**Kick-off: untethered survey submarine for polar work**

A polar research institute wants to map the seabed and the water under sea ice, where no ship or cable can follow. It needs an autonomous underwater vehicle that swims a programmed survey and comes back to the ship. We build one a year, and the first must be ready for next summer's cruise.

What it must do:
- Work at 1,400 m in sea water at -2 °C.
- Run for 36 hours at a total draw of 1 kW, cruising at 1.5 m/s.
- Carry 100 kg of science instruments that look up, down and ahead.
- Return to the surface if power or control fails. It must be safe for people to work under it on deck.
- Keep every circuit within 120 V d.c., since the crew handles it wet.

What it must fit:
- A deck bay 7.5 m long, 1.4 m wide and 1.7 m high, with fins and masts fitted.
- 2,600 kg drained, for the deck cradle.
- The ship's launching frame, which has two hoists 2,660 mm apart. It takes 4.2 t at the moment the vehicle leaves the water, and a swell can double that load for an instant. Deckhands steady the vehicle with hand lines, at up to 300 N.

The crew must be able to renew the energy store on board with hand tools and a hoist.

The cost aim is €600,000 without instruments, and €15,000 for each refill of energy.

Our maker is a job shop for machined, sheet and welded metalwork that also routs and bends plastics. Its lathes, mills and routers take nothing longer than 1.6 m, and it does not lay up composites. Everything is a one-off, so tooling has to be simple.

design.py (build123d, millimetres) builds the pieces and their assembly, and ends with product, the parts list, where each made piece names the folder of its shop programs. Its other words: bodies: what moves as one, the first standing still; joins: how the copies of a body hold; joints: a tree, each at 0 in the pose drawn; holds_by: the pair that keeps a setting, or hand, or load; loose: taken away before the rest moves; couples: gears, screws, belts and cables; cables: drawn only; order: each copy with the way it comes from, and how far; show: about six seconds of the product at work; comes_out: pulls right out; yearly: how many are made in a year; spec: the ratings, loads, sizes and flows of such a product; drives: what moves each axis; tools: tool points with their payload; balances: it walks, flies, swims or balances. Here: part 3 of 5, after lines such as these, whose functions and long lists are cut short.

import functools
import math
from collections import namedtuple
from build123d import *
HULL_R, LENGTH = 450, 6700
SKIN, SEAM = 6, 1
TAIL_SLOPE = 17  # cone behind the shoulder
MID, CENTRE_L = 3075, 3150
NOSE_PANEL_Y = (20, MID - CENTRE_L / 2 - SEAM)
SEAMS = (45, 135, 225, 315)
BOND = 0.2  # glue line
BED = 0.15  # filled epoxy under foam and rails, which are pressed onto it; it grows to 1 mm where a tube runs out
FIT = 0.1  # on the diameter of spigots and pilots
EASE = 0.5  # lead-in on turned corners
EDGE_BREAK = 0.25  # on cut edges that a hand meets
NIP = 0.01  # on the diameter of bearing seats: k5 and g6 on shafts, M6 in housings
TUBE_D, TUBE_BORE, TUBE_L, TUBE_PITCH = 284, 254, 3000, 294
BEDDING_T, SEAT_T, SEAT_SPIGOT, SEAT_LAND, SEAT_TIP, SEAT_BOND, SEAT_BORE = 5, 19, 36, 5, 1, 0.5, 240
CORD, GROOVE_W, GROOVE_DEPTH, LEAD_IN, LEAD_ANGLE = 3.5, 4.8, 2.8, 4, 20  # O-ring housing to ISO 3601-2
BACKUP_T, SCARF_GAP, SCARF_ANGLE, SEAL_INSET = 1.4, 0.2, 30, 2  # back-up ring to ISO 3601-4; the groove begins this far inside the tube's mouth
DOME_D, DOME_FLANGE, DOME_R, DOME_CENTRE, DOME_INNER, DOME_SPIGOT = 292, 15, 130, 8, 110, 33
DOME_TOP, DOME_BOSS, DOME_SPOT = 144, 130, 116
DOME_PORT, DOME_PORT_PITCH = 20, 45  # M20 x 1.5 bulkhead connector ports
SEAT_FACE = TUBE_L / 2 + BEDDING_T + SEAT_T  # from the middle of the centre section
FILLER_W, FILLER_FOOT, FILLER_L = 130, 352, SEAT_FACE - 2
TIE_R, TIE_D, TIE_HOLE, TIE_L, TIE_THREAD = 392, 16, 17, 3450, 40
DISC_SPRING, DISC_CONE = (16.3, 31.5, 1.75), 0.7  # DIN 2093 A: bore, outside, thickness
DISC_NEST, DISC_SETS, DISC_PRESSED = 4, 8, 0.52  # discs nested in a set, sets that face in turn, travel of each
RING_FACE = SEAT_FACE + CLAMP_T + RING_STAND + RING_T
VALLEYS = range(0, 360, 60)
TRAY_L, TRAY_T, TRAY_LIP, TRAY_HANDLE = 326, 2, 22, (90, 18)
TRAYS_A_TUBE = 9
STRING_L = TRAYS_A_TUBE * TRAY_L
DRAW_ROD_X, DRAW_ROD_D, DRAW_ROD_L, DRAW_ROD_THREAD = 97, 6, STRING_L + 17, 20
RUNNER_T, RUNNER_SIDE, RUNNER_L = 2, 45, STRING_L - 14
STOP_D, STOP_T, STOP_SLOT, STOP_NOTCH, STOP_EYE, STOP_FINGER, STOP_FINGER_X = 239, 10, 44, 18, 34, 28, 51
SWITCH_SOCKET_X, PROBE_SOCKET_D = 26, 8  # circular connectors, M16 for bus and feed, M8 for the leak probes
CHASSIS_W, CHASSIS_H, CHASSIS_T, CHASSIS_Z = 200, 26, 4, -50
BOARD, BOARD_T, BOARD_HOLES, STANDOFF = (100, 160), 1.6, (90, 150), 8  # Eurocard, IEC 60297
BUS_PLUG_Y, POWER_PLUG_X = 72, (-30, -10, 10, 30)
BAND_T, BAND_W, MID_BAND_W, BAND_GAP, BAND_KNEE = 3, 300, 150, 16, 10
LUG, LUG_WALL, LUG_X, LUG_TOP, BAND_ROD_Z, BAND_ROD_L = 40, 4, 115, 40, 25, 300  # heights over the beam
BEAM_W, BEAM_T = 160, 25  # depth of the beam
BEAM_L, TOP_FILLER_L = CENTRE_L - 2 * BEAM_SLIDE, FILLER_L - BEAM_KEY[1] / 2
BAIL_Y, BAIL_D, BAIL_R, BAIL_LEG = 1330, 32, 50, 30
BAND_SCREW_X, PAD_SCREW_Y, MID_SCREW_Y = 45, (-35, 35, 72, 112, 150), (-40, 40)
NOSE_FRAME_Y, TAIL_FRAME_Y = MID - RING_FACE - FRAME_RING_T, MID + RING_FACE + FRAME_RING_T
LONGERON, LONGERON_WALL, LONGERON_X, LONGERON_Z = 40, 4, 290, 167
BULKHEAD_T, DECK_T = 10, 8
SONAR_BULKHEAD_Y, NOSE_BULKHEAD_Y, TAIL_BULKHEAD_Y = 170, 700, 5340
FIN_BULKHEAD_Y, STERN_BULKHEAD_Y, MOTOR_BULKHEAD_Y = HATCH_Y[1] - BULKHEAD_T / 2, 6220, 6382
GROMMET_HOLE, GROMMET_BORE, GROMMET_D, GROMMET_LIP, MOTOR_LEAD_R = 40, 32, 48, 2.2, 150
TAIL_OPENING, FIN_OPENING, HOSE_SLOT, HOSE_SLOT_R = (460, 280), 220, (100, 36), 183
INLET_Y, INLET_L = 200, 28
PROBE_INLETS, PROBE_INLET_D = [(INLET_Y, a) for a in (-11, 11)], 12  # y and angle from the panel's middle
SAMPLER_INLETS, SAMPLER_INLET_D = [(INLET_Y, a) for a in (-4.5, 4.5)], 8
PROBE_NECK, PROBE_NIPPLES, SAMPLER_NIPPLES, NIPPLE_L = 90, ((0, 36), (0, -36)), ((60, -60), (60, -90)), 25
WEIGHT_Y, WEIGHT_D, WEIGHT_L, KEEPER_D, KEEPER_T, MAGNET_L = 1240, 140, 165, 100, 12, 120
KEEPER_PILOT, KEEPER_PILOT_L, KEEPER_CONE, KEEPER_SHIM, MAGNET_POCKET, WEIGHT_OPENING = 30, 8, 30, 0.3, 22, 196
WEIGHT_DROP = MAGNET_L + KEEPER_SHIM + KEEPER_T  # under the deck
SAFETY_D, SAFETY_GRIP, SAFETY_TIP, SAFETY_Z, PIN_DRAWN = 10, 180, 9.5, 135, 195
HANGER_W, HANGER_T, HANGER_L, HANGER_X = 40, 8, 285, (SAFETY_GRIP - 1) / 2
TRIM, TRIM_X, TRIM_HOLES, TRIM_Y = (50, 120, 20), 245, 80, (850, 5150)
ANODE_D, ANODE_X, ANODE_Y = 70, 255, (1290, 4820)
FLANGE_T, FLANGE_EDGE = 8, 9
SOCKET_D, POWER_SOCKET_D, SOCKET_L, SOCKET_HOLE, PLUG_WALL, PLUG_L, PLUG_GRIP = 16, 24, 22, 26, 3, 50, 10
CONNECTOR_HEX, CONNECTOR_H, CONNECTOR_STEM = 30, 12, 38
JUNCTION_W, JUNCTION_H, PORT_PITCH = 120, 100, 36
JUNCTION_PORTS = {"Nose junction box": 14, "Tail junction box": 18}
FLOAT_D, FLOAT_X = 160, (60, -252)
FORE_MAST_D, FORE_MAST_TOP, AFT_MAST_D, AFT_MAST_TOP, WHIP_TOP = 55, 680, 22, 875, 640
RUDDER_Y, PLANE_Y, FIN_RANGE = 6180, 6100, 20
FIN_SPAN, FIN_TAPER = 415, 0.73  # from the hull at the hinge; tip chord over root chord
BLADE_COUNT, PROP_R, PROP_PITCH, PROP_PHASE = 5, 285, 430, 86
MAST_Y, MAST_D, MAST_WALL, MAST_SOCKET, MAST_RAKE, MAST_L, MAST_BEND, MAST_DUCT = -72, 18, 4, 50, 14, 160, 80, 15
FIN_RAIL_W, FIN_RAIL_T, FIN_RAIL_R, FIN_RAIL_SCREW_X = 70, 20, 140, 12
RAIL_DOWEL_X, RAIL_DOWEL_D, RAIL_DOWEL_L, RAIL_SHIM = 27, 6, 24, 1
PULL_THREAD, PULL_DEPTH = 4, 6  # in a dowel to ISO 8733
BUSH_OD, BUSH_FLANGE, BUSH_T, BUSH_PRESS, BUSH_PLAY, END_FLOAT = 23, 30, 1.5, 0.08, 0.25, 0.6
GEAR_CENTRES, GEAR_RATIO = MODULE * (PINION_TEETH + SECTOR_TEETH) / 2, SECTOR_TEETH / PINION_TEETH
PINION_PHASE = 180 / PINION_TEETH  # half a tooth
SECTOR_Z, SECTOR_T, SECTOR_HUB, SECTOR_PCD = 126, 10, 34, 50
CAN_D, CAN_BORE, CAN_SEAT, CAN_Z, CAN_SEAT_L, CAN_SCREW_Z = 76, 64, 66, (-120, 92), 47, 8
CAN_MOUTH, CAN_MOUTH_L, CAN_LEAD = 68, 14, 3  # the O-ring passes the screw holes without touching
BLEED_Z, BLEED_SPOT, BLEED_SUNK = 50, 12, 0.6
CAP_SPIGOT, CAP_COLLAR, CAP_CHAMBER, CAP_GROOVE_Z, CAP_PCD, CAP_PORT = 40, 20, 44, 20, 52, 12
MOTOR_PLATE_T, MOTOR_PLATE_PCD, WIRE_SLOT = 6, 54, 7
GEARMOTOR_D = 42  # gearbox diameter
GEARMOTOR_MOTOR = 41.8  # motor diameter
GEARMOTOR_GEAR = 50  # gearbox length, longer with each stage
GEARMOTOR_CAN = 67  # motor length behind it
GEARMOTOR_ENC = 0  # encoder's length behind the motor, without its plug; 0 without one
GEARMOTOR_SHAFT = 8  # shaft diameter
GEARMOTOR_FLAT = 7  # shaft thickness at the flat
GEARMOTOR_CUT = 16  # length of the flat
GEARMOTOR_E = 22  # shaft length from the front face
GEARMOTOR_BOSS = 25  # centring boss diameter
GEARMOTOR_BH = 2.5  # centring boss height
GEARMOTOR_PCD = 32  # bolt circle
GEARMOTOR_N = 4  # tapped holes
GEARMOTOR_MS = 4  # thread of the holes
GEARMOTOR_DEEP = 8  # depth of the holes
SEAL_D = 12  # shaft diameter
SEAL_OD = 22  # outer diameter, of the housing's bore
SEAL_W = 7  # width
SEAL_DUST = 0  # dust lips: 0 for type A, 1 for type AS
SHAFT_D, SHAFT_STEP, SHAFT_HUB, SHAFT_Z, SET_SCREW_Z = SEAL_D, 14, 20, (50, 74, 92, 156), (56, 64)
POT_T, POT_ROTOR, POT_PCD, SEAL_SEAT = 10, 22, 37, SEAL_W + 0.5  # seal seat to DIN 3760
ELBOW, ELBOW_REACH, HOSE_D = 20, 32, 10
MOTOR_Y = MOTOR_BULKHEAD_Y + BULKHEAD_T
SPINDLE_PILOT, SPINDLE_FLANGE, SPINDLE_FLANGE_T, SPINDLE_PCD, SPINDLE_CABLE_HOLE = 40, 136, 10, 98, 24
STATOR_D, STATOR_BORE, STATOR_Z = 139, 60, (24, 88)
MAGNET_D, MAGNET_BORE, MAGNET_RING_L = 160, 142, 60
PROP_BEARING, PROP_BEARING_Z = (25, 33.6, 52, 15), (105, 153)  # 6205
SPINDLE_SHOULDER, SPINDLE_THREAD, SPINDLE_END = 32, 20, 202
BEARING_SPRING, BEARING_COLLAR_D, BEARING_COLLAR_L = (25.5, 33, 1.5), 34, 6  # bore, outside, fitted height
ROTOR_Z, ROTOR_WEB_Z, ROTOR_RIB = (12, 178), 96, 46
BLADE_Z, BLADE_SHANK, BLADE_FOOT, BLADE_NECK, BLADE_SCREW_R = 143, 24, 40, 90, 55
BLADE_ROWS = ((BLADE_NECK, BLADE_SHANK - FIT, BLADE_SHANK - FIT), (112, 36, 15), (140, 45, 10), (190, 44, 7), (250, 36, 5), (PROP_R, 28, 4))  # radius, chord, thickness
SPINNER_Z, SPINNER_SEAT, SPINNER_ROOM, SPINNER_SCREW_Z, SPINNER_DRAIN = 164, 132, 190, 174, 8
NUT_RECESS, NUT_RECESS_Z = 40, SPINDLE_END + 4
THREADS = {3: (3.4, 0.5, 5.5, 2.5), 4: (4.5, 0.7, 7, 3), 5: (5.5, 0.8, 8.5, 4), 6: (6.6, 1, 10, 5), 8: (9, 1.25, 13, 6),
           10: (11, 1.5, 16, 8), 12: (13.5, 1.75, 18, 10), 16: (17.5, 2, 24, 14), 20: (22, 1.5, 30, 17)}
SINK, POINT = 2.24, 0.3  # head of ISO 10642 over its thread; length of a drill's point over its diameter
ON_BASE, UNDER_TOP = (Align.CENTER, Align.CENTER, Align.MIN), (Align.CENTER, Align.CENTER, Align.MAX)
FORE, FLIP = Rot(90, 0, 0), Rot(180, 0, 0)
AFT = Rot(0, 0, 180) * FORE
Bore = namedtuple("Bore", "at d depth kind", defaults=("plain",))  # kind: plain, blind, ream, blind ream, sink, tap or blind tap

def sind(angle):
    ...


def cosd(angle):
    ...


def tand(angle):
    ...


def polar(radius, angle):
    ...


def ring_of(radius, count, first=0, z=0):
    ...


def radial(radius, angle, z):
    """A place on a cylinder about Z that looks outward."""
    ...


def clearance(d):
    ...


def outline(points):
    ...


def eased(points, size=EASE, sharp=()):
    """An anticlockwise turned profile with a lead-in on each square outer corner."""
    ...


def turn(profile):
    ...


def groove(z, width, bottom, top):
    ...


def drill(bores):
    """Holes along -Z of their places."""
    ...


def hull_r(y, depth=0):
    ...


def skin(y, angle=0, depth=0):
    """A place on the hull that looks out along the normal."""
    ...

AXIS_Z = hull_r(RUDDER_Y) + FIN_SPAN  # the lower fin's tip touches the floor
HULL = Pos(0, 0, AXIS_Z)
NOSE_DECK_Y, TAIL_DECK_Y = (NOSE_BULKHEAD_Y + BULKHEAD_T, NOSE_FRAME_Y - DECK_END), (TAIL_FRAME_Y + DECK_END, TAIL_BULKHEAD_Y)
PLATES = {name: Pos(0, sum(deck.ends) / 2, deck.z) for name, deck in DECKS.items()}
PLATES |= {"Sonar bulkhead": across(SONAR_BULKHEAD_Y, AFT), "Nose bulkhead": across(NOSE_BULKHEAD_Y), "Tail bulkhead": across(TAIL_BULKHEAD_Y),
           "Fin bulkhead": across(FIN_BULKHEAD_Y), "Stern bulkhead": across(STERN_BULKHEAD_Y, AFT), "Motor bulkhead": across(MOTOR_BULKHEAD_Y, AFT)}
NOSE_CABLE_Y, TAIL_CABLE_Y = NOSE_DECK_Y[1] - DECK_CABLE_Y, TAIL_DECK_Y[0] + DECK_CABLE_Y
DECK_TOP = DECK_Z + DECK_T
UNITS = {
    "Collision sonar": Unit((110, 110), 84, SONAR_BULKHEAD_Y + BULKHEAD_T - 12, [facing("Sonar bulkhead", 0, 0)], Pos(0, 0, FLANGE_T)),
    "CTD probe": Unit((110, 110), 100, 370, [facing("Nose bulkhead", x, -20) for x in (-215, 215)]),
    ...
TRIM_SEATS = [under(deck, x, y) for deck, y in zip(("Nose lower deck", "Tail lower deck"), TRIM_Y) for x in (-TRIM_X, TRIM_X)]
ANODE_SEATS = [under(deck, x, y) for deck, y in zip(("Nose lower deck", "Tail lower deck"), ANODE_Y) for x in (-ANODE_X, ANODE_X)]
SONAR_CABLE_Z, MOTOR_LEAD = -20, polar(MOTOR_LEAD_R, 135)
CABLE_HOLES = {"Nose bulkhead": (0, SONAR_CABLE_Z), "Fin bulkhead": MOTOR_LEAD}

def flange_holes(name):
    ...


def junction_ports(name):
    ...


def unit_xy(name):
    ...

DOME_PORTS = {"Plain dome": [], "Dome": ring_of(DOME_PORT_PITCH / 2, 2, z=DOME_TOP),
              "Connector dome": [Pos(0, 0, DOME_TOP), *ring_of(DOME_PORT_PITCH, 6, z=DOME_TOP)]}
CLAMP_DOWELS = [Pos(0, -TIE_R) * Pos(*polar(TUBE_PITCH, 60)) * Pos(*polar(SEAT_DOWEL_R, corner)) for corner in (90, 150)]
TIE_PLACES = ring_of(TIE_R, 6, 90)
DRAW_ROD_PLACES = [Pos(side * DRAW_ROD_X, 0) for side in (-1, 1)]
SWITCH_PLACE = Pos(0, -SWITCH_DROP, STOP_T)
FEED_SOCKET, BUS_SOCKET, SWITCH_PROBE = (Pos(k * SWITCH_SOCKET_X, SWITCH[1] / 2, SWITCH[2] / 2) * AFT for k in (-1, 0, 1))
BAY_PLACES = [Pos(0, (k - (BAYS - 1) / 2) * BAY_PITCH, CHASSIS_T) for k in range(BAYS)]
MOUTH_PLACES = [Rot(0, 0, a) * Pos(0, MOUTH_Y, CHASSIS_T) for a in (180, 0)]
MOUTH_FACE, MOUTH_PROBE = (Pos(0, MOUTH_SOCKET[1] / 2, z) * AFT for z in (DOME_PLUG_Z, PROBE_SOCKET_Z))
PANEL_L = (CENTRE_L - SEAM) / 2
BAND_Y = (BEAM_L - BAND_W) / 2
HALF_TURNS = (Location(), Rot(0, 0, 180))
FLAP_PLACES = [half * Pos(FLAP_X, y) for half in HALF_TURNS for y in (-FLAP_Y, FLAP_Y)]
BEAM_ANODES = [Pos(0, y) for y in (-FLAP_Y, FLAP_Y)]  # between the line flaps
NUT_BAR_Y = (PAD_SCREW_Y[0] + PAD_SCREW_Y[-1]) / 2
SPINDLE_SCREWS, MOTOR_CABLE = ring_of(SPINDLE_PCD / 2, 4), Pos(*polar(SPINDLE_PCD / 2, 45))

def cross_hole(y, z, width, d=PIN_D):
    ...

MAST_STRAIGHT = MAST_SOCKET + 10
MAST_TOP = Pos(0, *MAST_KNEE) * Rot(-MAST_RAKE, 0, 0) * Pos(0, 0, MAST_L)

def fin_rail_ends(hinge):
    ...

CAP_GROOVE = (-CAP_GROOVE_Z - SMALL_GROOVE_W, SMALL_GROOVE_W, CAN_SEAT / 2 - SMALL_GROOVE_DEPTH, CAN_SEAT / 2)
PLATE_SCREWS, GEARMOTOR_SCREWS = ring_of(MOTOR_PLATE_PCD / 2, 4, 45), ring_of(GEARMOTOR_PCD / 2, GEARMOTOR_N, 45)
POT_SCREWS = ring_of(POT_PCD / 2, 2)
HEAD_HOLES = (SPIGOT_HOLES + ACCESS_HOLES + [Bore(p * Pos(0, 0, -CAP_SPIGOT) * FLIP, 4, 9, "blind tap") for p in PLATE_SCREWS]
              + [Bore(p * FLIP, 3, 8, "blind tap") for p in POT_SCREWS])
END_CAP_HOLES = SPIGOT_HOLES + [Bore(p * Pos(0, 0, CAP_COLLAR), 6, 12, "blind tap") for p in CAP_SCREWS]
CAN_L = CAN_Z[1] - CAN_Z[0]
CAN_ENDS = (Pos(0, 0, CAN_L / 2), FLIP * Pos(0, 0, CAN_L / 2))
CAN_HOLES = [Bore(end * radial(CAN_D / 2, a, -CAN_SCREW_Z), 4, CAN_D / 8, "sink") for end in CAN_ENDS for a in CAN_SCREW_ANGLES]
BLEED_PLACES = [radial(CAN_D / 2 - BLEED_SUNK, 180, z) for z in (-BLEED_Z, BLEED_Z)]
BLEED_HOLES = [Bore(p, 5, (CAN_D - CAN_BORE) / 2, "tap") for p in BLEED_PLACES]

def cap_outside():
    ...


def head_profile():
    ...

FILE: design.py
def make_actuator_head():
    with BuildPart() as head:
        turn(head_profile())
        groove(*CAP_GROOVE)
        drill(HEAD_HOLES)
    return head.part


def end_cap_profile():
    pilot, top = (BUSH_OD - FIT / 2) / 2, CAP_COLLAR + FIN_RAIL_T
    return eased([*cap_outside(), (pilot, CAP_COLLAR), (pilot, top), (0, top), (0, 0), (CAP_CHAMBER / 2, 0), (CAP_CHAMBER / 2, 3 - CAP_SPIGOT)])


END_CAP_PORT = [Bore(Pos(0, 0, CAP_COLLAR + FIN_RAIL_T), CAP_PORT, 18, "blind tap"), Bore(FLIP, 8, CAP_COLLAR)]


def make_actuator_end_cap():
    with BuildPart() as cap:
        turn(end_cap_profile())
        groove(*CAP_GROOVE)
        drill(END_CAP_HOLES + END_CAP_PORT)
    return cap.part


def can_profile():
    end, mouth, seat = CAN_L / 2, CAN_L / 2 - CAN_MOUTH_L, CAN_L / 2 - CAN_SEAT_L
    half = [(CAN_D / 2, end), (CAN_MOUTH / 2, end), (CAN_MOUTH / 2, mouth), (CAN_SEAT / 2, mouth - CAN_LEAD), (CAN_SEAT / 2, seat), (CAN_BORE / 2, seat - 1)]
    return eased(half + [(r, -z) for r, z in half[::-1]])


def make_actuator_can():
    with BuildPart() as can:
        turn(can_profile())
        with Locations(*BLEED_PLACES):
            Cylinder(BLEED_SPOT / 2, 2 * BLEED_SUNK, align=ON_BASE, mode=Mode.SUBTRACT)
        drill(CAN_HOLES + BLEED_HOLES)
    return can.part


MOTOR_PLATE_HOLES = ([Bore(p * Pos(0, 0, MOTOR_PLATE_T), clearance(4), MOTOR_PLATE_T) for p in PLATE_SCREWS + GEARMOTOR_SCREWS]
                     + [Bore(Pos(0, 0, MOTOR_PLATE_T), GEARMOTOR_BOSS + FIT, MOTOR_PLATE_T)])


def make_motor_plate():
    with BuildPart() as plate:
        with BuildSketch():
            Circle(CAN_SEAT / 2 - BOND)
            with PolarLocations(CAN_SEAT / 2, 2, 90, 180):  # one slot for the potentiometer's lead, one for the air under the bleed screws
                SlotOverall(CAN_SEAT - GEARMOTOR_BOSS - 2 * MOTOR_PLATE_T, WIRE_SLOT, mode=Mode.SUBTRACT)
        extrude(amount=MOTOR_PLATE_T)
        drill(MOTOR_PLATE_HOLES)
    return plate.part


def make_gearmotor_gearbox():
    with BuildPart() as box:
        with Locations((0, 0, -GEARMOTOR_GEAR / 2)):
            Cylinder(GEARMOTOR_D / 2, GEARMOTOR_GEAR)
        chamfer(box.edges(), 0.4)
        with BuildSketch(Plane.XY.offset(-GEARMOTOR_DEEP - 1), Plane.XY.offset(2 - GEARMOTOR_GEAR)):
            Circle(GEARMOTOR_D / 2)
            Circle(GEARMOTOR_D / 2 - 0.4, mode=Mode.SUBTRACT)
        extrude(amount=0.5, mode=Mode.SUBTRACT)  # joints of front cover, ring gear and motor flange
        with Locations((0, 0, GEARMOTOR_BH / 2)):
            Cylinder(GEARMOTOR_BOSS / 2, GEARMOTOR_BH)
        with PolarLocations(GEARMOTOR_PCD / 2, GEARMOTOR_N, 45):
            Cylinder(GEARMOTOR_MS / 2, 2 * GEARMOTOR_DEEP, mode=Mode.SUBTRACT)
        Cylinder(GEARMOTOR_SHAFT / 2 + 0.1, 2 * GEARMOTOR_DEEP, mode=Mode.SUBTRACT)
    return box.part


def make_gearmotor_motor():
    end = -GEARMOTOR_GEAR - GEARMOTOR_CAN
    with BuildPart() as motor:
        with Locations((0, 0, end + GEARMOTOR_CAN / 2)):
            Cylinder(GEARMOTOR_MOTOR / 2, GEARMOTOR_CAN)
        fillet(motor.edges().group_by(Axis.Z)[0], GEARMOTOR_MOTOR * 0.03)
        with Locations((0, 0, end + GEARMOTOR_CAN * 0.45)):
            Cylinder(GEARMOTOR_MOTOR / 2 + 0.08, GEARMOTOR_CAN * 0.6)  # flux ring rolled round the can
        if GEARMOTOR_ENC:
            with Locations((0, 0, end - GEARMOTOR_ENC / 2)):
                Cylinder(GEARMOTOR_MOTOR * 0.45, GEARMOTOR_ENC)  # encoder under its cap
            with Locations((0, -GEARMOTOR_MOTOR * 0.2, end - GEARMOTOR_ENC - 2)):
                Box(15, 5, 5)  # six-way plug
            with Locations((0, -GEARMOTOR_MOTOR * 0.2, end - GEARMOTOR_ENC - 3)):
                Box(13, 3.6, 4, mode=Mode.SUBTRACT)
        else:
            with Locations((0, 0, end - 1)):
                Cylinder(GEARMOTOR_MOTOR * 0.16, 2)  # rear bearing
            with Locations((GEARMOTOR_MOTOR * 0.33, 0, end - 2.5), (-GEARMOTOR_MOTOR * 0.33, 0, end - 2.5)):
                Box(0.5, GEARMOTOR_MOTOR * 0.09, 7)  # terminals
    return motor.part


def make_gearmotor_shaft():
    with BuildPart() as shaft:
        with Locations((0, 0, (GEARMOTOR_E - GEARMOTOR_DEEP) / 2)):
            Cylinder(GEARMOTOR_SHAFT / 2, GEARMOTOR_E + GEARMOTOR_DEEP)
        chamfer(shaft.edges().group_by(Axis.Z)[-1], 0.4)
        with Locations((GEARMOTOR_FLAT, 0, GEARMOTOR_E - GEARMOTOR_CUT / 2)):
            Box(GEARMOTOR_SHAFT, GEARMOTOR_SHAFT, GEARMOTOR_CUT, mode=Mode.SUBTRACT)  # the flat
    return shaft.part


def sleeve(bore, d, length):
    with BuildPart() as ring:
        Cylinder(d / 2, length, align=ON_BASE)
        Hole(bore / 2)
    return ring.part


def make_potentiometer():
    # Its case keeps the bearing in the head
    with BuildPart() as case:
        add(sleeve(POT_ROTOR + FIT, CAP_CHAMBER - FIT, POT_T))
        with Locations(*POT_SCREWS):
            Hole(clearance(3) / 2)
    return case.part


def make_potentiometer_rotor():
    return sleeve(SHAFT_STEP, POT_ROTOR, POT_T - 1)


def make_seal_seal():
    r, h, w = SEAL_D / 2, (SEAL_OD - SEAL_D) / 2, SEAL_W  # h is the room between shaft and housing
    ring = [(0.93, 0), (1, 0.1), (1, 0.9), (0.93, 1), (0.76, 1), (0.72, 0.95), (0.72, 0.28)]
    # the lip touches the shaft at 0.72 of the width: steep (45 deg) on the oil side, shallow (25 deg) on the air side
    lip = [(0.3, 0.28), (0.25, 0.42), (0.3, 0.56), (0.3, 0.76), (0.36, 0.8), (0.36, 0.88), (0.3, 0.95), (0.23, 0.95), (0, 0.72), (0.205, 0.28), (0.22, 0)]
    with BuildPart() as seal:
        with BuildSketch(Plane.XZ):
            with BuildLine():
                Polyline(*[(r + a * h, b * w) for a, b in ring], *[(r + a * w, b * w) for a, b in lip], close=True)
            make_face()
            with Locations((r + 0.34 * w, 0.66 * w)):
                Circle(0.07 * w)  # the garter spring, in its groove, a little to the air side of the edge
            if SEAL_DUST:
                with BuildLine():
                    Polyline(*[(r + a * w, b * w) for a, b in [(0.25, 0.02), (0.25, 0.2), (0, 0.1), (0, 0.04)]], close=True)
                make_face()
        revolve(axis=Axis.Z)
    return seal.part


def make_hose_elbow():
    with BuildPart() as elbow:
        Box(ELBOW, ELBOW, ELBOW, align=ON_BASE)
        Cylinder(CAP_PORT / 2, 12, align=UNDER_TOP)
        with Locations(Pos(0, 0, ELBOW / 2) * AFT):
            Cylinder(HOSE_D / 2 + 1, ELBOW_REACH, align=ON_BASE)
    return elbow.part


# ---------------------------------------------------------------- propeller and its motor

JOURNAL_END = PROP_BEARING_Z[1] + PROP_BEARING[3] + BEARING_SPRING[2]
SPINDLE_RELIEF = (JOURNAL_END, 3, SPINDLE_THREAD / 2 - 1.2, PROP_BEARING[0] / 2)
SPINDLE_HOLES = [*(Bore(p * FLIP, 8, SPINDLE_FLANGE_T, "tap") for p in SPINDLE_SCREWS), Bore(MOTOR_CABLE * FLIP, SPINDLE_CABLE_HOLE, SPINDLE_FLANGE_T)]


def spindle_profile():
    steps = [(SPINDLE_PILOT - FIT / 2, 0), (SPINDLE_FLANGE, SPINDLE_FLANGE_T), (STATOR_BORE + 10, STATOR_Z[0]), (STATOR_BORE - FIT / 2, STATOR_Z[1]),
             (SPINDLE_SHOULDER, PROP_BEARING_Z[0]), (PROP_BEARING[0] - 2 * NIP, JOURNAL_END), (SPINDLE_THREAD, SPINDLE_END)]
    starts = [-BULKHEAD_T + 2] + [z for _, z in steps]
    return eased([(0, starts[0]), *((d / 2, z) for (d, end), start in zip(steps, starts) for z in (start, end)), (0, SPINDLE_END)])


def make_spindle():
    with BuildPart() as spindle:
        turn(spindle_profile())
        groove(*SPINDLE_RELIEF)
        drill(SPINDLE_HOLES)
    return spindle.part


def make_stator():
    with BuildPart() as stator:
        turn(eased([(STATOR_BORE / 2, STATOR_Z[0]), (STATOR_D / 2, STATOR_Z[0]), (STATOR_D / 2, STATOR_Z[1]), (STATOR_BORE / 2, STATOR_Z[1])], 1))
    return stator.part


def make_magnet_ring():
    with BuildPart() as ring:
        turn(eased([(MAGNET_BORE / 2, 0), ((MAGNET_D - FIT) / 2, 0), ((MAGNET_D - FIT) / 2, MAGNET_RING_L), (MAGNET_BORE / 2, MAGNET_RING_L)], 1))
    return ring.part

def rotor_profile():
    (first, last), seat, (front, back) = ROTOR_Z, (PROP_BEARING[2] - NIP) / 2, (PROP_BEARING_Z[0] + PROP_BEARING[3], PROP_BEARING_Z[1])
    return eased([(MAGNET_D / 2, first), (hull_r(MOTOR_Y + first + 2), first), (hull_r(MOTOR_Y + first + 2), first + 2),
                  (hull_r(MOTOR_Y + SPINNER_Z - EDGE_BREAK), SPINNER_Z - EDGE_BREAK), (hull_r(MOTOR_Y + SPINNER_Z) - EDGE_BREAK, SPINNER_Z),
                  ((SPINNER_SEAT - FIT) / 2, SPINNER_Z), ((SPINNER_SEAT - FIT) / 2, last), (seat, last), (seat, back), (ROTOR_RIB / 2, back), (ROTOR_RIB / 2, front),
                  (seat, front), (seat, ROTOR_WEB_Z), (MAGNET_BORE / 2 + 2, ROTOR_WEB_Z), (MAGNET_BORE / 2 + 2, STATOR_Z[1]), (MAGNET_D / 2, STATOR_Z[1])])


BLADE_ANGLES = [90 + 360 * k / BLADE_COUNT for k in range(BLADE_COUNT)]
BLADE_SCREWS = ring_of(BLADE_SCREW_R, BLADE_COUNT, BLADE_ANGLES[0])
SOCKET_MOUTH = math.ceil(hull_r(MOTOR_Y + BLADE_Z - BLADE_SHANK / 2))
SPINNER_SCREWS = [radial(hull_r(MOTOR_Y + SPINNER_SCREW_Z), a + 180 / BLADE_COUNT, SPINNER_SCREW_Z) * Rot(0, -TAIL_SLOPE, 0) for a in BLADE_ANGLES]
SPINNER_WALL = (hull_r(MOTOR_Y + SPINNER_SCREW_Z) - SPINNER_SEAT / 2) / cosd(TAIL_SLOPE)
ROTOR_HOLES = ([Bore(radial(SOCKET_MOUTH, a, BLADE_Z), BLADE_SHANK, SOCKET_MOUTH - BLADE_FOOT + 1, "blind") for a in BLADE_ANGLES]
               + [Bore(p * Pos(0, 0, 1 - SPINNER_WALL), 4, 12, "blind tap") for p in SPINNER_SCREWS]
               + [Bore(p * Pos(0, 0, ROTOR_Z[1]), clearance(6), ROTOR_Z[1] - BLADE_Z) for p in BLADE_SCREWS]
               + [Bore(p * Pos(0, 0, BLADE_Z), 6, BLADE_SHANK / 2 + 15, "blind tap") for p in BLADE_SCREWS])


def make_rotor_hub():
    # The seats are bored to the measured rings, 0.01 tight at 20 C. At -2 C that is 0.025, which takes 0.016 of the bearings' C4 clearance of 0.023 to 0.041
    with BuildPart() as hub:
        turn(rotor_profile())
        drill(ROTOR_HOLES)
    return hub.part


def bearing_collar_profile():
    bore = (SPINDLE_THREAD + FIT) / 2
    return eased([(bore, 0), (BEARING_COLLAR_D / 2, 0), (BEARING_COLLAR_D / 2, BEARING_COLLAR_L), (bore, BEARING_COLLAR_L)])


def make_bearing_collar():
    # The nut clamps it on the journal's end. Both inner rings slide on the journal: the front one takes the thrust to the spindle's shoulder,
    # the rear one floats against the wave spring, which goes flat after 1 mm when the propeller pulls astern
    with BuildPart() as collar:
        turn(bearing_collar_profile())
    return collar.part


def spinner_profile():
    base, end = MOTOR_Y + SPINNER_Z, LENGTH - MOTOR_Y
    tip = hull_r(LENGTH) * cosd(TAIL_SLOPE) / (1 - sind(TAIL_SLOPE))
    return eased([(SPINNER_SEAT / 2, SPINNER_Z), (hull_r(base + 1), SPINNER_Z), (hull_r(base + 1), SPINNER_Z + 1),
                  (tip * cosd(TAIL_SLOPE), end - tip + tip * sind(TAIL_SLOPE)), (0, end, tip), (0, NUT_RECESS_Z), (NUT_RECESS / 2, NUT_RECESS_Z),
                  (NUT_RECESS / 2, SPINNER_ROOM), (SPINNER_SEAT / 2, SPINNER_ROOM)])


SPINNER_HOLES = [Bore(p, 4, SPINNER_WALL + 1, "sink") for p in SPINNER_SCREWS]


def make_spinner():
    with BuildPart() as spinner:
        turn(spinner_profile())
        Hole(SPINNER_DRAIN / 2, LENGTH - MOTOR_Y)
        drill(SPINNER_HOLES)
    return spinner.part


BLADE_HOLES = [cross_hole(0, BLADE_SCREW_R, BLADE_SHANK, 6 + 2 * FIT)]


def make_blade():
    # z is the radius and x points ahead; the screw through the shank sets the pitch
    with BuildPart() as blade:
        for r, chord, thickness in BLADE_ROWS:
            with BuildSketch(Plane.XY.offset(r)):
                Ellipse(thickness / 2, chord / 2, rotation=-math.degrees(math.atan(PROP_PITCH / (2 * math.pi * r))))
        loft()
        shank = (BLADE_SHANK - FIT) / 2
        turn([(0, BLADE_FOOT), (shank - 1, BLADE_FOOT), (shank, BLADE_FOOT + 1), (shank, BLADE_NECK), (0, BLADE_NECK)])
        drill(BLADE_HOLES)
    return blade.part


# ---------------------------------------------------------------- bought units and standard parts

def round_socket(*places, d=SOCKET_D):
    with Locations(*places):
        Cylinder(d / 2, SOCKET_L, align=ON_BASE)


def unit_base(name):
    with Locations((0, 0, FLANGE_T / 2)):
        Box(*UNITS[name].flange, FLANGE_T)
    with Locations(*flange_holes(name)):
        Hole(clearance(6) / 2, FLANGE_T + 1)


def instrument(name, steps=None):
    """A pressure can on its flange. steps: its outline above the flange, if it is not one plain can."""
    _, d, height, _, socket = UNITS[name]
    with BuildPart() as unit:
        turn([(0, 0), *(steps or [(d / 2, 0), (d / 2, height - 4), (d / 2 - 4, height)]), (0, height)])
        unit_base(name)
        round_socket(socket)
    return unit.part


def make_collision_sonar():
    _, d, height, _, socket = UNITS["Collision sonar"]
    with BuildPart() as sonar:
        Cylinder(d / 2, height, align=UNDER_TOP)
        chamfer(sonar.edges().sort_by(Axis.Z)[0], 2)
        unit_base("Collision sonar")
        round_socket(socket)
    return sonar.part


PROBE_SHOULDER = UNITS["CTD probe"].height - PROBE_NECK
PROBE_HOSES = [Pos(x, y, PROBE_SHOULDER) for x, y in PROBE_NIPPLES]
SAMPLER_HOSES = [Pos(x, y, UNITS["Water sampler"].height) for x, y in SAMPLER_NIPPLES]


def make_ctd_probe():
    _, d, height, *_ = UNITS["CTD probe"]
    with BuildPart() as probe:
        add(instrument("CTD probe", [(d / 2, 0), (d / 2, PROBE_SHOULDER), (d / 5, PROBE_SHOULDER), (d / 5, height)]))
        with Locations(*PROBE_HOSES):
            Cylinder(PROBE_INLET_D / 2, NIPPLE_L, align=ON_BASE)
    return probe.part


def make_water_sampler():
    with BuildPart() as sampler:
        add(instrument("Water sampler"))
        with Locations(*SAMPLER_HOSES):
            Cylinder(SAMPLER_INLET_D / 2, NIPPLE_L, align=ON_BASE)
    return sampler.part


def skin_fitting(d):
    bore, shank, flange = d / 2 - 1.5, (d - FIT) / 2, 0.7 * d
    with BuildPart() as fitting:
        turn([(bore, -INLET_L), (shank - EASE, -INLET_L), (shank, 3 - INLET_L), (shank, 0), (flange, 0), (flange - 1, 1), (bore, 1)])
    return fitting.part


def make_fore_mast():
    _, d, height, *_ = UNITS["Fore mast"]
    return instrument("Fore mast", [(d / 2, 0), (d / 2, height - 40), (d / 3, height - 34), (3, height)])


def make_flasher():
    _, d, height, *_ = UNITS["Flasher"]
    return instrument("Flasher", [(d / 2, 0), (d / 2, height - 18), (d / 2 - 18, height, 18)])


def make_isolator():
    _, d, height, *_ = UNITS["Isolator"]
    return instrument("Isolator", [(d / 2, 0), (d / 2, height - 45), (d / 4, height - 42), (d / 4, height - 30), (d / 2 - 2, height - 26), (d / 2 - 2, height - 6), (d / 2 - 8, height)])


def make_aft_mast():
    _, d, height, *_ = UNITS["Aft mast"]
    deck = hull_r(unit_xy("Aft mast")[1]) - DECK_TOP
    return instrument("Aft mast", [(d / 2, 0), (d / 2, deck + 8), (AFT_MAST_D / 2 + 3, deck + 20), (AFT_MAST_D / 2, height - 10), (AFT_MAST_D / 4, height)])


def make_tail_beacon():
    _, d, height, *_ = UNITS["Tail beacon"]
    deck = hull_r(unit_xy("Tail beacon")[1]) - DECK_TOP
    return instrument("Tail beacon", [(d / 2, 0), (d / 2, deck + 25), (2.5, deck + 35), (2.5, height - 10), (4, height - 8), (4, height)])


def make_navigator():
    (width, _), d, height, *_ = UNITS["Navigator"]
    return instrument("Navigator", [(width / 2 - 5, 0), (width / 2 - 5, 185), (d / 2, 205), (d / 2, height - 15), (d / 2 - 25, height)])


def make_abort_magnet():
    with BuildPart() as magnet:
        add(instrument("Abort magnet"))
        with Locations((0, 0, MAGNET_L)):
            Hole(KEEPER_PILOT / 2, MAGNET_POCKET)
    return magnet.part


def make_recovery_float():
    _, d, height, _, socket = UNITS["Recovery float"]
    with BuildPart() as canister:
        with Locations(radial(FLOAT_X[0], 0, height)):
            Cylinder(d / 2, FLOAT_X[0] - FLOAT_X[1], align=UNDER_TOP)
        Box(d / 2, d / 2, height, align=ON_BASE)
        unit_base("Recovery float")
        round_socket(socket)
    return canister.part


def junction_box(name):
    with BuildPart() as box:
        Box(JUNCTION_W, UNITS[name].flange[1], JUNCTION_H, align=ON_BASE)
        fillet(box.edges().filter_by(Axis.Z), 8)
        unit_base(name)
        round_socket(*junction_ports(name))
    return box.part


def port_body():
    extrude(outline([polar(CONNECTOR_HEX / 2 / cosd(30), a) for a in range(0, 360, 60)]), CONNECTOR_H)
    Cylinder(DOME_PORT / 2, CONNECTOR_STEM, align=UNDER_TOP)


def bulkhead_connector(d):
    with BuildPart() as connector:
        port_body()
        round_socket(Pos(0, 0, CONNECTOR_H), d=d)
    return connector.part


def make_relief_valve():
    with BuildPart() as valve:
        port_body()
        Cylinder(CONNECTOR_HEX / 2 - 2, 2 * CONNECTOR_H, align=ON_BASE)
    return valve.part


def round_plug(d):
    r, tail = d / 2 + PLUG_WALL, PLUG_L - PLUG_GRIP
    with BuildPart() as plug:
        turn([(d / 2, -PLUG_GRIP), (r, -PLUG_GRIP), (r, 14), (2 * r / 3, tail), (0, tail), (0, 0), (d / 2, 0)])
    return plug.part


def make_hose_union():
    r, tail = SOCKET_D / 2 + PLUG_WALL, PLUG_L - PLUG_GRIP
    with BuildPart() as union:
        turn([(SOCKET_D / 2, -PLUG_GRIP), (r, -PLUG_GRIP), (r, 8), (HOSE_D / 2 + 2, 12), (HOSE_D / 2 + 2, tail), (0, tail), (0, 0), (SOCKET_D / 2, 0)])
    return union.part


def make_grommet():
    bore, neck, lip, top = GROMMET_BORE / 2, GROMMET_HOLE / 2, GROMMET_D / 2, BULKHEAD_T + GROMMET_LIP
    with BuildPart() as ring:
        turn(eased([(bore, -GROMMET_LIP), (lip, -GROMMET_LIP), (lip, 0), (neck, 0), (neck, BULKHEAD_T), (lip, BULKHEAD_T), (lip, top), (bore, top)]))
    return ring.part


def make_anode():
    with BuildPart() as anode:
        Cone(ANODE_D / 2, ANODE_D / 2 - 6, TRIM[2], align=ON_BASE)
        Hole(clearance(8) / 2)
    return anode.part


def make_eye_bolt():
    # DIN 580 M16
    with BuildPart() as eye:
        with Locations(Pos(0, 0, 31) * FORE):
            Torus(24.5, 7)
        Cone(17.5, 13, 12, align=ON_BASE)
        Cylinder(8, 27, align=UNDER_TOP)
    return eye.part


def make_eye_nut():
    # DIN 582 M6
    with BuildPart() as eye:
        with Locations(radial(0, 0, 17)):
            Torus(11, 3)
        Cone(8.5, 6, 8.5, align=ON_BASE)
        Cylinder(DRAW_ROD_D / 2, 12, align=ON_BASE, mode=Mode.SUBTRACT)
    return eye.part


def make_band_rod():
    with BuildPart() as rod:
        Cylinder(5, BAND_ROD_L, align=UNDER_TOP)
        chamfer(rod.edges().filter_by(GeomType.CIRCLE), EASE)
    return rod.part


@functools.cache
def screw(d, length, head="cap"):
    """ISO 4762 cap, ISO 7380 button or ISO 10642 countersunk screw, or ISO 4026 set screw."""
    _, pitch, across_head, key = THREADS[d]
    r, tip = d / 2, [(0, -length), (d / 2 - 0.6 * pitch, -length), (d / 2, 0.6 * pitch - length)]
    shapes = {"cap": [(r, 0), (across_head / 2, 0), (across_head / 2, 0.9 * d), (across_head / 2 - 0.1 * d, d), (0, d)],
              "button": [(r, 0), (0.875 * d, 0), (0.875 * d, 0.08 * d), (0.38 * d, 0.55 * d, d), (0, 0.55 * d)],
              "countersunk": [(r, (1 - SINK) * r), (SINK * r, 0), (0, 0)], "set": [(r, 0), (0, 0)]}
    with BuildPart() as part:
        turn(tip + shapes[head])
        with BuildSketch(Plane.XY.offset(shapes[head][-1][1])):
            RegularPolygon(key / 2 if head == "cap" else 0.25 * d if head == "set" else 0.31 * d, 6, major_radius=False)
        extrude(amount=-0.55 * d if head == "cap" else -0.35 * d, mode=Mode.SUBTRACT)
    return part.part


def lock_nut(d, across_flats, height):
    """ISO 10511; the nylon ring's collar stands on the hexagon."""
    with BuildPart() as part:
        with BuildSketch():
            RegularPolygon(across_flats / 2, 6, major_radius=False)
        extrude(amount=height)
        flat, corner = across_flats / 2, across_flats * 0.6
        revolve(Plane.XZ * outline([(d / 2, 0), (flat, 0), (corner, 0.06 * across_flats), (corner, height - 0.06 * across_flats), (flat, height), (d / 2, height)]),
                Axis.Z, mode=Mode.INTERSECT)
        turn([(d / 2, height), (0.47 * across_flats, height), (0.47 * across_flats, height + 0.2 * d), (0.4 * across_flats, height + 0.3 * d), (d / 2, height + 0.3 * d)])
    return part.part


def solid_pin(d, length):
    with BuildPart() as part:
        turn(eased([(0, 0), (d / 2, 0), (d / 2, length), (0, length)]))
    return part.part


def make_backup_ring():
    with BuildPart() as ring:
        add(sleeve(TUBE_BORE - 2 * GROOVE_DEPTH, TUBE_BORE, BACKUP_T))
        with Locations((TUBE_BORE / 2, 0, BACKUP_T / 2)):
            Box(4 * GROOVE_DEPTH, 4 * BACKUP_T, SCARF_GAP, rotation=(SCARF_ANGLE, 0, 0), mode=Mode.SUBTRACT)
    return ring.part


def make_socket_cap():
    with BuildPart() as cap:
        Cylinder(PROBE_SOCKET_D / 2 + PLUG_WALL, PLUG_WALL, align=ON_BASE)
        with Locations((0, 0, -PLUG_GRIP)):
            add(sleeve(PROBE_SOCKET_D, PROBE_SOCKET_D + 2 * PLUG_WALL, PLUG_GRIP))
    return cap.part


def make_rail_dowel():
    # Its thread looks out of the bulkhead: a screw and a sleeve draw it, so that the rails and the actuators come out again.
    # It is set with the screws' medium locker, which keeps it in at the loose end of its H7/m6 fit
    with BuildPart() as part:
        add(solid_pin(RAIL_DOWEL_D, RAIL_DOWEL_L))
        drill([Bore(FLIP, PULL_THREAD, PULL_DEPTH, "blind tap")])
    return part.part


def spring_pin(d, length):
    with BuildPart() as part:
        turn([(0.3 * d, -length / 2), (0.43 * d, -length / 2), (d / 2, 1 - length / 2), (d / 2, length / 2 - 1), (0.43 * d, length / 2), (0.3 * d, length / 2)])
    return part.part


def o_ring(bore, cord):
    """As stretched onto the floor of its groove."""
    with BuildPart() as ring:
        Torus((bore + cord) / 2, cord / 2)
    return ring.part


def inner_ring(size):
    with BuildPart() as ring:
        turn(eased([(size[0] / 2, 0), (size[1] / 2, 0), (size[1] / 2, size[3]), (size[0] / 2, size[3])]))
    return ring.part


def outer_ring(size):
    with BuildPart() as ring:
        turn(eased([(size[1] / 2 + FIT, 0), (size[2] / 2, 0), (size[2] / 2, size[3]), (size[1] / 2 + FIT, size[3])]))
    return ring.part


# ---------------------------------------------------------------- where the copies lie

def each(frames, *places):
    return [frame * place for frame in frames for place in places]


def copies(places, piece):
    return [place * piece for place in places]


def round_hull(angle, y=0):
    return HULL * Rot(0, angle, 0) * Pos(0, y, 0)


def sheet_on_hull(first, y, radius):
    """A rolled piece that covers the hull from this angle toward the top."""
    return round_hull(first - 180, y) * Pos(0, 0, -radius)


CENTRE = HULL * Pos(0, MID, 0)
ENDS = [FORE, AFT]
TUBE_XZ = [polar(TUBE_PITCH, a) for a in (0, 180, 240, 300)] + [(0, 0)] + [polar(TUBE_PITCH, a) for a in (60, 120)]
TUBES = [CENTRE * Pos(x, 0, z) for x, z in TUBE_XZ]
BATTERY_TUBES, ELECTRONICS_TUBES = TUBES[:4], TUBES[4:]
TUBE_ENDS = each(TUBES, *ENDS)
SEATS = each(TUBE_ENDS, Pos(0, 0, SEAT_FACE))
STAVES = each(TUBE_ENDS, *[Rot(0, 0, a) * Pos(0, 0, TUBE_L / 4) for a in VALLEYS])
FILLERS = [round_hull(a, MID) * end * Pos(0, 0, side * (FILLER_L + (BED - (FILLER_L if a else TOP_FILLER_L)) / 2)) for a in VALLEYS for end in ENDS for side in (-1, 1)]
HALF_LENGTHS = [Pos(0, side * RUNNER_L / 4, 0) for side in (-1, 1)]
STOPS = each(SEATS, Pos(0, 0, -DOME_SPIGOT - STOP_T))
SWITCHES = each(STOPS[1:2 * len(BATTERY_TUBES):2], SWITCH_PLACE)

# What passes the fore and the aft dome of each tube
FEEDS = [f"feed {k + 1}" for k in range(len(BATTERY_TUBES))]
PORT_USES = [(), ("feed 1", "valve"), (), ("valve", "feed 2"), (), ("valve", "feed 3"), (), ("feed 4", "valve"),
             ("control rail", "science rail"), ("motor", "feed 2", "valve", "sensor rail", "feed 1", "feed 4", "feed 3"),
             ("nose control", "control rail"), ("valve", "rudder", "stern plane", "network", "standby", "radio", "satellite"),
             ("science rail", "nose science"), ("valve", "tail science")]
PORT_KINDS = {"valve": "Valve", "radio": "Coax", "satellite": "Coax", **dict.fromkeys((*FEEDS, "motor", "control rail", "science rail"), "Power")}
FITTINGS = {"Valve": "Relief valve", "Coax": "Coax connector", "Power": "Power connector", "Wet": "Bulkhead connector"}
DOME_NAMES = [name for uses in PORT_USES for name, places in DOME_PORTS.items() if len(places) == len(uses)]
Port = namedtuple("Port", "seat use kind place")
PORTS = [Port(k, use, PORT_KINDS.get(use, "Wet"), SEATS[k] * p) for k, uses in enumerate(PORT_USES) for use, p in zip(uses, DOME_PORTS[DOME_NAMES[k]])]


def domes(name):
    return [seat for seat, other in zip(SEATS, DOME_NAMES) if other == name]


def ports(kind):
    return [port.place for port in PORTS if port.kind == kind]


SECTION_ENDS = each([CENTRE], *ENDS)
CLAMPS = each(SECTION_ENDS, *[Rot(0, 0, a) * Pos(0, TIE_R, SEAT_FACE) for a in VALLEYS])
RING_FACES = each(SECTION_ENDS, Pos(0, 0, RING_FACE))
SEAT_DOWELS = each(each(CLAMPS, *CLAMP_DOWELS), Pos(0, 0, -SEAT_T))
# Each tie is drawn until its stacks stand this high: 15 kN at 74% of the discs' travel, so the top spacer stays down to 17.6 kN m, 2.8 g with
# the tail full of water. They keep 7 kN on it when the tubes shorten at depth
TIE_ENDS, STACK_H = each(RING_FACES, *TIE_PLACES), DISC_SETS * (DISC_NEST * DISC_SPRING[2] + DISC_CONE - DISC_PRESSED)
STRING_NUTS, STRING_EYES = (each(each(BATTERY_TUBES, end * Pos(0, 0, STRING_L / 2)), *DRAW_ROD_PLACES) for end in ENDS)
TRAY_Y = [(k - (TRAYS_A_TUBE - 1) / 2) * TRAY_L for k in range(TRAYS_A_TUBE)]
TRAYS = each(BATTERY_TUBES, *[Pos(0, y, 0) for y in TRAY_Y])
# The polar load of 62 packs; the trays that ride empty in each tube are those that leave the vehicle just afloat and nearly level, for the trim weights to finish
EMPTY = ((7, 8), (0,), (6, 8), ())
LOADED = [k for k in range(len(TRAYS)) if k % TRAYS_A_TUBE not in EMPTY[k // TRAYS_A_TUBE]]
LOADED_TRAYS = [TRAYS[k] for k in LOADED]

# What each bay of the power, control and science chassis holds, from fore to aft
BAY_LOADS = (("Converter", "Converter", "Converter", "Node board", "Motor controller", "Contactor", "Power board"),
             ("Node board", "Node board", "Computer", "Node board", "Node board", "Satellite receiver", "Radio modem", "Changeover", "Emergency battery"),
             ("Sonar processor", "Computer", "Node board", "Profiler transceiver"))
FIRST_BAYS = (1, 0, 2)  # chosen so that the vehicle floats level
CHASSIS = each(ELECTRONICS_TUBES, Pos(0, 0, CHASSIS_Z))
BAY_ITEMS = [(k, name, CHASSIS[k] * bay) for k, load in enumerate(BAY_LOADS) for name, bay in zip(load, BAY_PLACES[FIRST_BAYS[k]:])]


def bays(*names):
    return [place for _, name, place in BAY_ITEMS if name in names]


BOARD_BAYS = bays("Node board", "Power board")
MOUTHS = each(CHASSIS, *MOUTH_PLACES)
PROBE_SOCKETS = each(SWITCHES, SWITCH_PROBE) + each(MOUTHS[1::2], MOUTH_PROBE)
BEAM_TOP = CENTRE * Pos(0, 0, HULL_R)
PADS = each(each([BEAM_TOP], *HALF_TURNS[::-1]), Pos(0, BAIL_Y, BAND_T))
NUT_BARS = each(PADS, *[Pos(x, NUT_BAR_Y, -BAND_T - BEAM_T) for x in (-BAND_SCREW_X, BAND_SCREW_X)])
BAND_MIDDLES = each([BEAM_TOP], *[Pos(0, y) for y in (-BAND_Y, BAND_Y, 0)])
LUGS = each(each(BAND_MIDDLES, *HALF_TURNS), Pos(LUG_X, 0))
PANEL_Y = [MID + side * (PANEL_L + SEAM) / 2 for side in (-1, 1)]
FRONT_BAND_Y = MID - BAND_Y
FLAPS = each([BEAM_TOP], *FLAP_PLACES)
SEAM_PLACES = [round_hull(a) for a in SEAMS]
LONGERONS = each([HULL], *[Pos(i * LONGERON_X, 0, j * LONGERON_Z) for j in (1, -1) for i in (-1, 1)])
NOSE_FACE = HULL * Pos(0, NOSE_PANEL_Y[0], 0) * FORE
UNIT_PLACES = [(name, HULL * at) for name, unit in UNITS.items() for _, at in unit.seats]
WEIGHT = HULL * Pos(0, WEIGHT_Y, -DECK_TOP - WEIGHT_DROP)
HANGERS = each(each([HULL * Pos(0, WEIGHT_Y, -DECK_TOP)], *HALF_TURNS), Pos(HANGER_X - HANGER_T, 0) * Rot(0, 0, 90) * FORE)
SAFETY_PIN = WEIGHT * radial(HANGER_X, 0, -SAFETY_Z)
TRIMS = [HULL * at for _, at in TRIM_SEATS]
ANODES = [HULL * at for _, at in ANODE_SEATS] + each([BEAM_TOP], *BEAM_ANODES)
GROMMETS = [HULL * PLATES[name] * Pos(*xy) for name, xy in CABLE_HOLES.items()]
PROBE_FITTINGS = [HULL * skin(y, side * (90 + a)) for side in (-1, 1) for y, a in PROBE_INLETS]
SAMPLER_FITTINGS = [HULL * skin(y, 90 + a) for y, a in SAMPLER_INLETS]


def unit_places(name):
    return [place for unit, place in UNIT_PLACES if unit == name]


# The rudder's gears lie below the axis, the stern plane's to port
AXES, HINGES = ("rudder", "stern plane"), (RUDDER_Y, PLANE_Y)
STEERING = [round_hull(180, RUDDER_Y), round_hull(90, PLANE_Y)]
OVER = Rot(0, 180, 0)
STEERING_SIDES = each(STEERING, Location(), OVER)
FIN_RAILS = each(STEERING_SIDES, Pos(0, 0, FIN_RAIL_R))
RAIL_ENDS = [rail * end for k, rail in enumerate(FIN_RAILS) for end in fin_rail_ends(HINGES[k // 2])]
RAIL_HEADS = each(RAIL_ENDS, Pos(0, 0, RAIL_SHIM + BULKHEAD_T))
FIN_ROOTS = [side * Pos(0, 0, hull_r(HINGES[k // 2])) for k, side in enumerate(STEERING_SIDES)]
MAST = FIN_ROOTS[1] * Pos(0, MAST_Y, FIN_SPAN - MAST_SOCKET)
ACTUATORS = each(STEERING, Pos(0, -GEAR_CENTRES, 0))
PINION_SHAFTS = each(ACTUATORS, Rot(0, 0, PINION_PHASE))
CANS = each(ACTUATORS, Pos(0, 0, sum(CAN_Z) / 2))
HEADS, END_CAPS = (each(CANS, end) for end in CAN_ENDS)
SECTORS = each(STEERING, Pos(0, 0, SECTOR_Z) * Rot(0, 0, -90))
SECTOR_HUBS = each(STEERING, Pos(0, 0, SECTOR_Z))
ELBOWS = each(END_CAPS, Pos(0, 0, CAP_COLLAR + FIN_RAIL_T))
ACROSS_X = Rot(0, 90, 0)
MOTOR = HULL * Pos(0, MOTOR_Y, 0) * AFT
ROTOR = MOTOR * Rot(0, 0, PROP_PHASE)
PROP_BEARINGS = each([MOTOR], *[Pos(0, 0, z) for z in PROP_BEARING_Z])


# ---------------------------------------------------------------- harness

def xyz(place, *local):
    return (place * Pos(*local)).position if local else place.position


def way(place):
    return xyz(place, 0, 0, 1) - place.position


def listed(vector):
    return [round(v, 3) for v in vector]


def cable(d, points, finish="black rubber"):
    """A cable along straight runs, bent at each corner to three and a half diameters."""
    stops = [(points[0], (points[1] - points[0]).normalized())]
    for a, b, c in zip(points, points[1:], points[2:]):
        u, v = (b - a).normalized(), (c - b).normalized()
        setback = 3.5 * d * tand(u.get_angle(v) / 2)
        if setback > 0.1:
            stops += [(b - u * setback, u), (b + v * setback, v)]
    stops.append((points[-1], (points[-1] - points[-2]).normalized()))
    return {"d": d, "finish": finish, "through": [["hull", listed(p), listed(u)] for p, u in stops]}


def spot(x, y, z):
    return Vector(x, y, AXIS_Z + z)


def tail_of(socket):
    return xyz(socket, 0, 0, SOCKET_L + PLUG_L - PLUG_GRIP)


DOME_SOCKETS = [port._replace(place=port.place * Pos(0, 0, CONNECTOR_H)) for port in PORTS if port.kind != "Valve"]
NOSE_PORTS, TAIL_PORTS = (each(unit_places(name), *junction_ports(name)) for name in JUNCTION_PORTS)
UNIT_SOCKETS = [(name, place * UNITS[name].socket) for name, place in UNIT_PLACES if UNITS[name].socket]
OIL_PORTS, TAIL_LEAD_PORTS = TAIL_PORTS[:3], TAIL_PORTS[3:]
OIL_SOCKETS, RADIO_SOCKET = [dict(UNIT_SOCKETS)["Compensator"], *OIL_PORTS], dict(UNIT_SOCKETS)["Aft mast"]
LEAD_SOCKETS = [(name, socket) for name, socket in UNIT_SOCKETS if name not in ("Compensator", "Aft mast")]
SOCKETS = {kind: [socket.place for socket in DOME_SOCKETS if socket.kind == kind] + others for kind, others in
           (("Power", []), ("Coax", [RADIO_SOCKET]), ("Wet", [socket for _, socket in LEAD_SOCKETS] + NOSE_PORTS + TAIL_LEAD_PORTS))}
LEAD_D, POWER_D, TRUNK_D, COAX_D, HOSE_WALL = 8, 14, 12, 5, 1  # a power lead has three cores of 2.5 mm2 and six of 0.5
LEAD_LEVEL = 70  # leads cross the bay between the decks at this height
STERN_LEAD_Y = FIN_BULKHEAD_Y - 60


def lead_start(socket, turn_at=None):
    """From a plug to the height at which the leads cross the bay."""
    start, out = tail_of(socket), way(socket)
    level = AXIS_Z + LEAD_LEVEL
    if abs(out.Z) > 0.5:
        return [start, Vector(start.X, start.Y, level)]
    knee = start + out * 45 if turn_at is None else Vector(start.X, turn_at, start.Z)
    return [start, knee, Vector(knee.X, knee.Y, level)] if abs(level - start.Z) > 75 else [start, knee]


def into_port(points, port):
    end = tail_of(port)
    return [*points, Vector(end.X, end.Y, AXIS_Z + LEAD_LEVEL), end]


def plugged(leads, ports):
    """Each lead (diameter, points) takes the free port that lies furthest from its last corner."""
    free, out = list(ports), []
    for d, points in leads:
        port = max(free, key=lambda p: (xyz(p) - points[-1]).length)
        free.remove(port)
        out.append((d, into_port(points, port)))
    return out


def dome_sockets(use):
    return [socket.place for socket in DOME_SOCKETS if socket.use == use]


def power_start(socket):
    return [tail_of(socket), tail_of(socket) + way(socket) * 4 * POWER_D]


def direct_leads():
    """Battery feeds, 24 V rails, motor and antennas pass no junction box."""
    leads = [(POWER_D, power_start(a) + power_start(b)[::-1]) for a, b in map(dome_sockets, (*FEEDS, "control rail", "science rail"))]
    (motor,), (radio,), (satellite,) = map(dome_sockets, ("motor", "radio", "satellite"))
    stator, diagonal, (x, z) = xyz(MOTOR * MOTOR_CABLE, 0, 0, STATOR_Z[0]), (FIN_OPENING / 2 - POWER_D) * cosd(45), MOTOR_LEAD
    leads.append((POWER_D, [stator, stator - Vector(0, 70, 0), spot(-diagonal, STERN_BULKHEAD_Y + 30, diagonal), spot(-diagonal, STERN_BULKHEAD_Y - 30, diagonal),
                            spot(x, FIN_BULKHEAD_Y + 60, z), spot(x, STERN_LEAD_Y, z), spot(x, TAIL_BULKHEAD_Y - 30, LEAD_LEVEL), *power_start(motor)[::-1]]))
    duct, over_rail = RUDDER_Y + MAST_Y, HOSE_SLOT_R - 5
    leads.append((COAX_D, [xyz(MAST * MAST_TOP), xyz(MAST, 0, 0, MAST_STRAIGHT + MAST_BEND * tand(MAST_RAKE / 2)), spot(0, duct, over_rail), spot(32, duct - 20, over_rail),
                           spot(32, STERN_LEAD_Y, over_rail), spot(90, STERN_LEAD_Y - 130, LEAD_LEVEL), spot(90, TAIL_BULKHEAD_Y - 30, LEAD_LEVEL),
                           *lead_start(satellite, TAIL_CABLE_Y)[::-1]]))
    return leads + [(COAX_D, into_port(lead_start(radio, TAIL_CABLE_Y), RADIO_SOCKET))]

def wet_cables():
    nose, tail = ([(LEAD_D, lead_start(socket.place, y + side * (socket.place.position.Z - SEATS[socket.seat].position.Z) / 3)) for socket in DOME_SOCKETS
                   if socket.kind == "Wet" and socket.seat % 2 == end] for end, (side, y) in enumerate(((-1, NOSE_CABLE_Y), (1, TAIL_CABLE_Y))))
    for name, socket in LEAD_SOCKETS:
        if name == "Collision sonar":
            start = tail_of(socket)
            nose.append((LEAD_D, [start, start + Vector(0, 40, 0), spot(0, 380, SONAR_CABLE_Z), spot(0, NOSE_DECK_Y[0] + 50, SONAR_CABLE_Z)]))
        else:
            (nose if socket.position.Y < MID else tail).append((LEAD_D, lead_start(socket)))
    hoses = [(HOSE_D, lead_start(OIL_SOCKETS[0]))]
    for elbow, x in zip(ELBOWS, (60, -130)):
        start = xyz(elbow, 0, ELBOW_REACH, ELBOW / 2)
        hoses.append((HOSE_D, [start, Vector(start.X, STERN_LEAD_Y, start.Z), spot(x, STERN_LEAD_Y - 130, LEAD_LEVEL), spot(x, TAIL_BULKHEAD_Y - 30, LEAD_LEVEL)]))
    # The trunk runs in the gap where three jackets meet
    gap = polar(TUBE_PITCH / math.sqrt(3), 30)
    trunk = into_port(into_port([spot(gap[0], NOSE_FRAME_Y, gap[1])], NOSE_PORTS[0])[::-1] + [spot(gap[0], TAIL_FRAME_Y, gap[1])], TAIL_PORTS[-1])
    return [cable(d, points) for d, points in [(TRUNK_D, trunk), *direct_leads(), *plugged(nose, NOSE_PORTS[1:]), *plugged(tail, TAIL_LEAD_PORTS[:-1]), *plugged(hoses, OIL_PORTS)]]


def water_hoses():
    """The probes and the sampler draw from the sea outside the skin, and discharge there."""
    lines = ((PROBE_INLET_D, PROBE_FITTINGS, each(unit_places("CTD probe"), *PROBE_HOSES)), (SAMPLER_INLET_D, SAMPLER_FITTINGS, each(unit_places("Water sampler"), *SAMPLER_HOSES)))
    return [cable(d + 2 * HOSE_WALL, [xyz(fitting, 0, 0, -INLET_L), xyz(fitting, 0, 0, -INLET_L - 35), xyz(nipple, 0, 0, NIPPLE_L + 50), xyz(nipple, 0, 0, NIPPLE_L)], "white plastic")
            for d, fittings, nipples in lines for fitting, nipple in zip(fittings, nipples)]


BOARD_TOP, STEM_END, STOP_Y = STANDOFF + BOARD_T, SEAT_FACE + DOME_TOP - CONNECTOR_STEM, SEAT_FACE - DOME_SPIGOT
LOOM_Z, LOOM_PITCH, LOOM_LANES, STUB = 72, 5, 6, 30  # the loom runs over the cased units, between the sockets at the chassis' ends
PHASES_D, SUPPLY_D, SIGNAL_D = 8, 6, 3  # three cores of 2.5 mm2 with the Hall cores; two of 2.5 mm2, or two of 1.5 mm2 with a pair; up to four of 0.35 mm2
BUS_IN, BUS_OUT = (0, -BUS_PLUG_Y), (0, BUS_PLUG_Y)
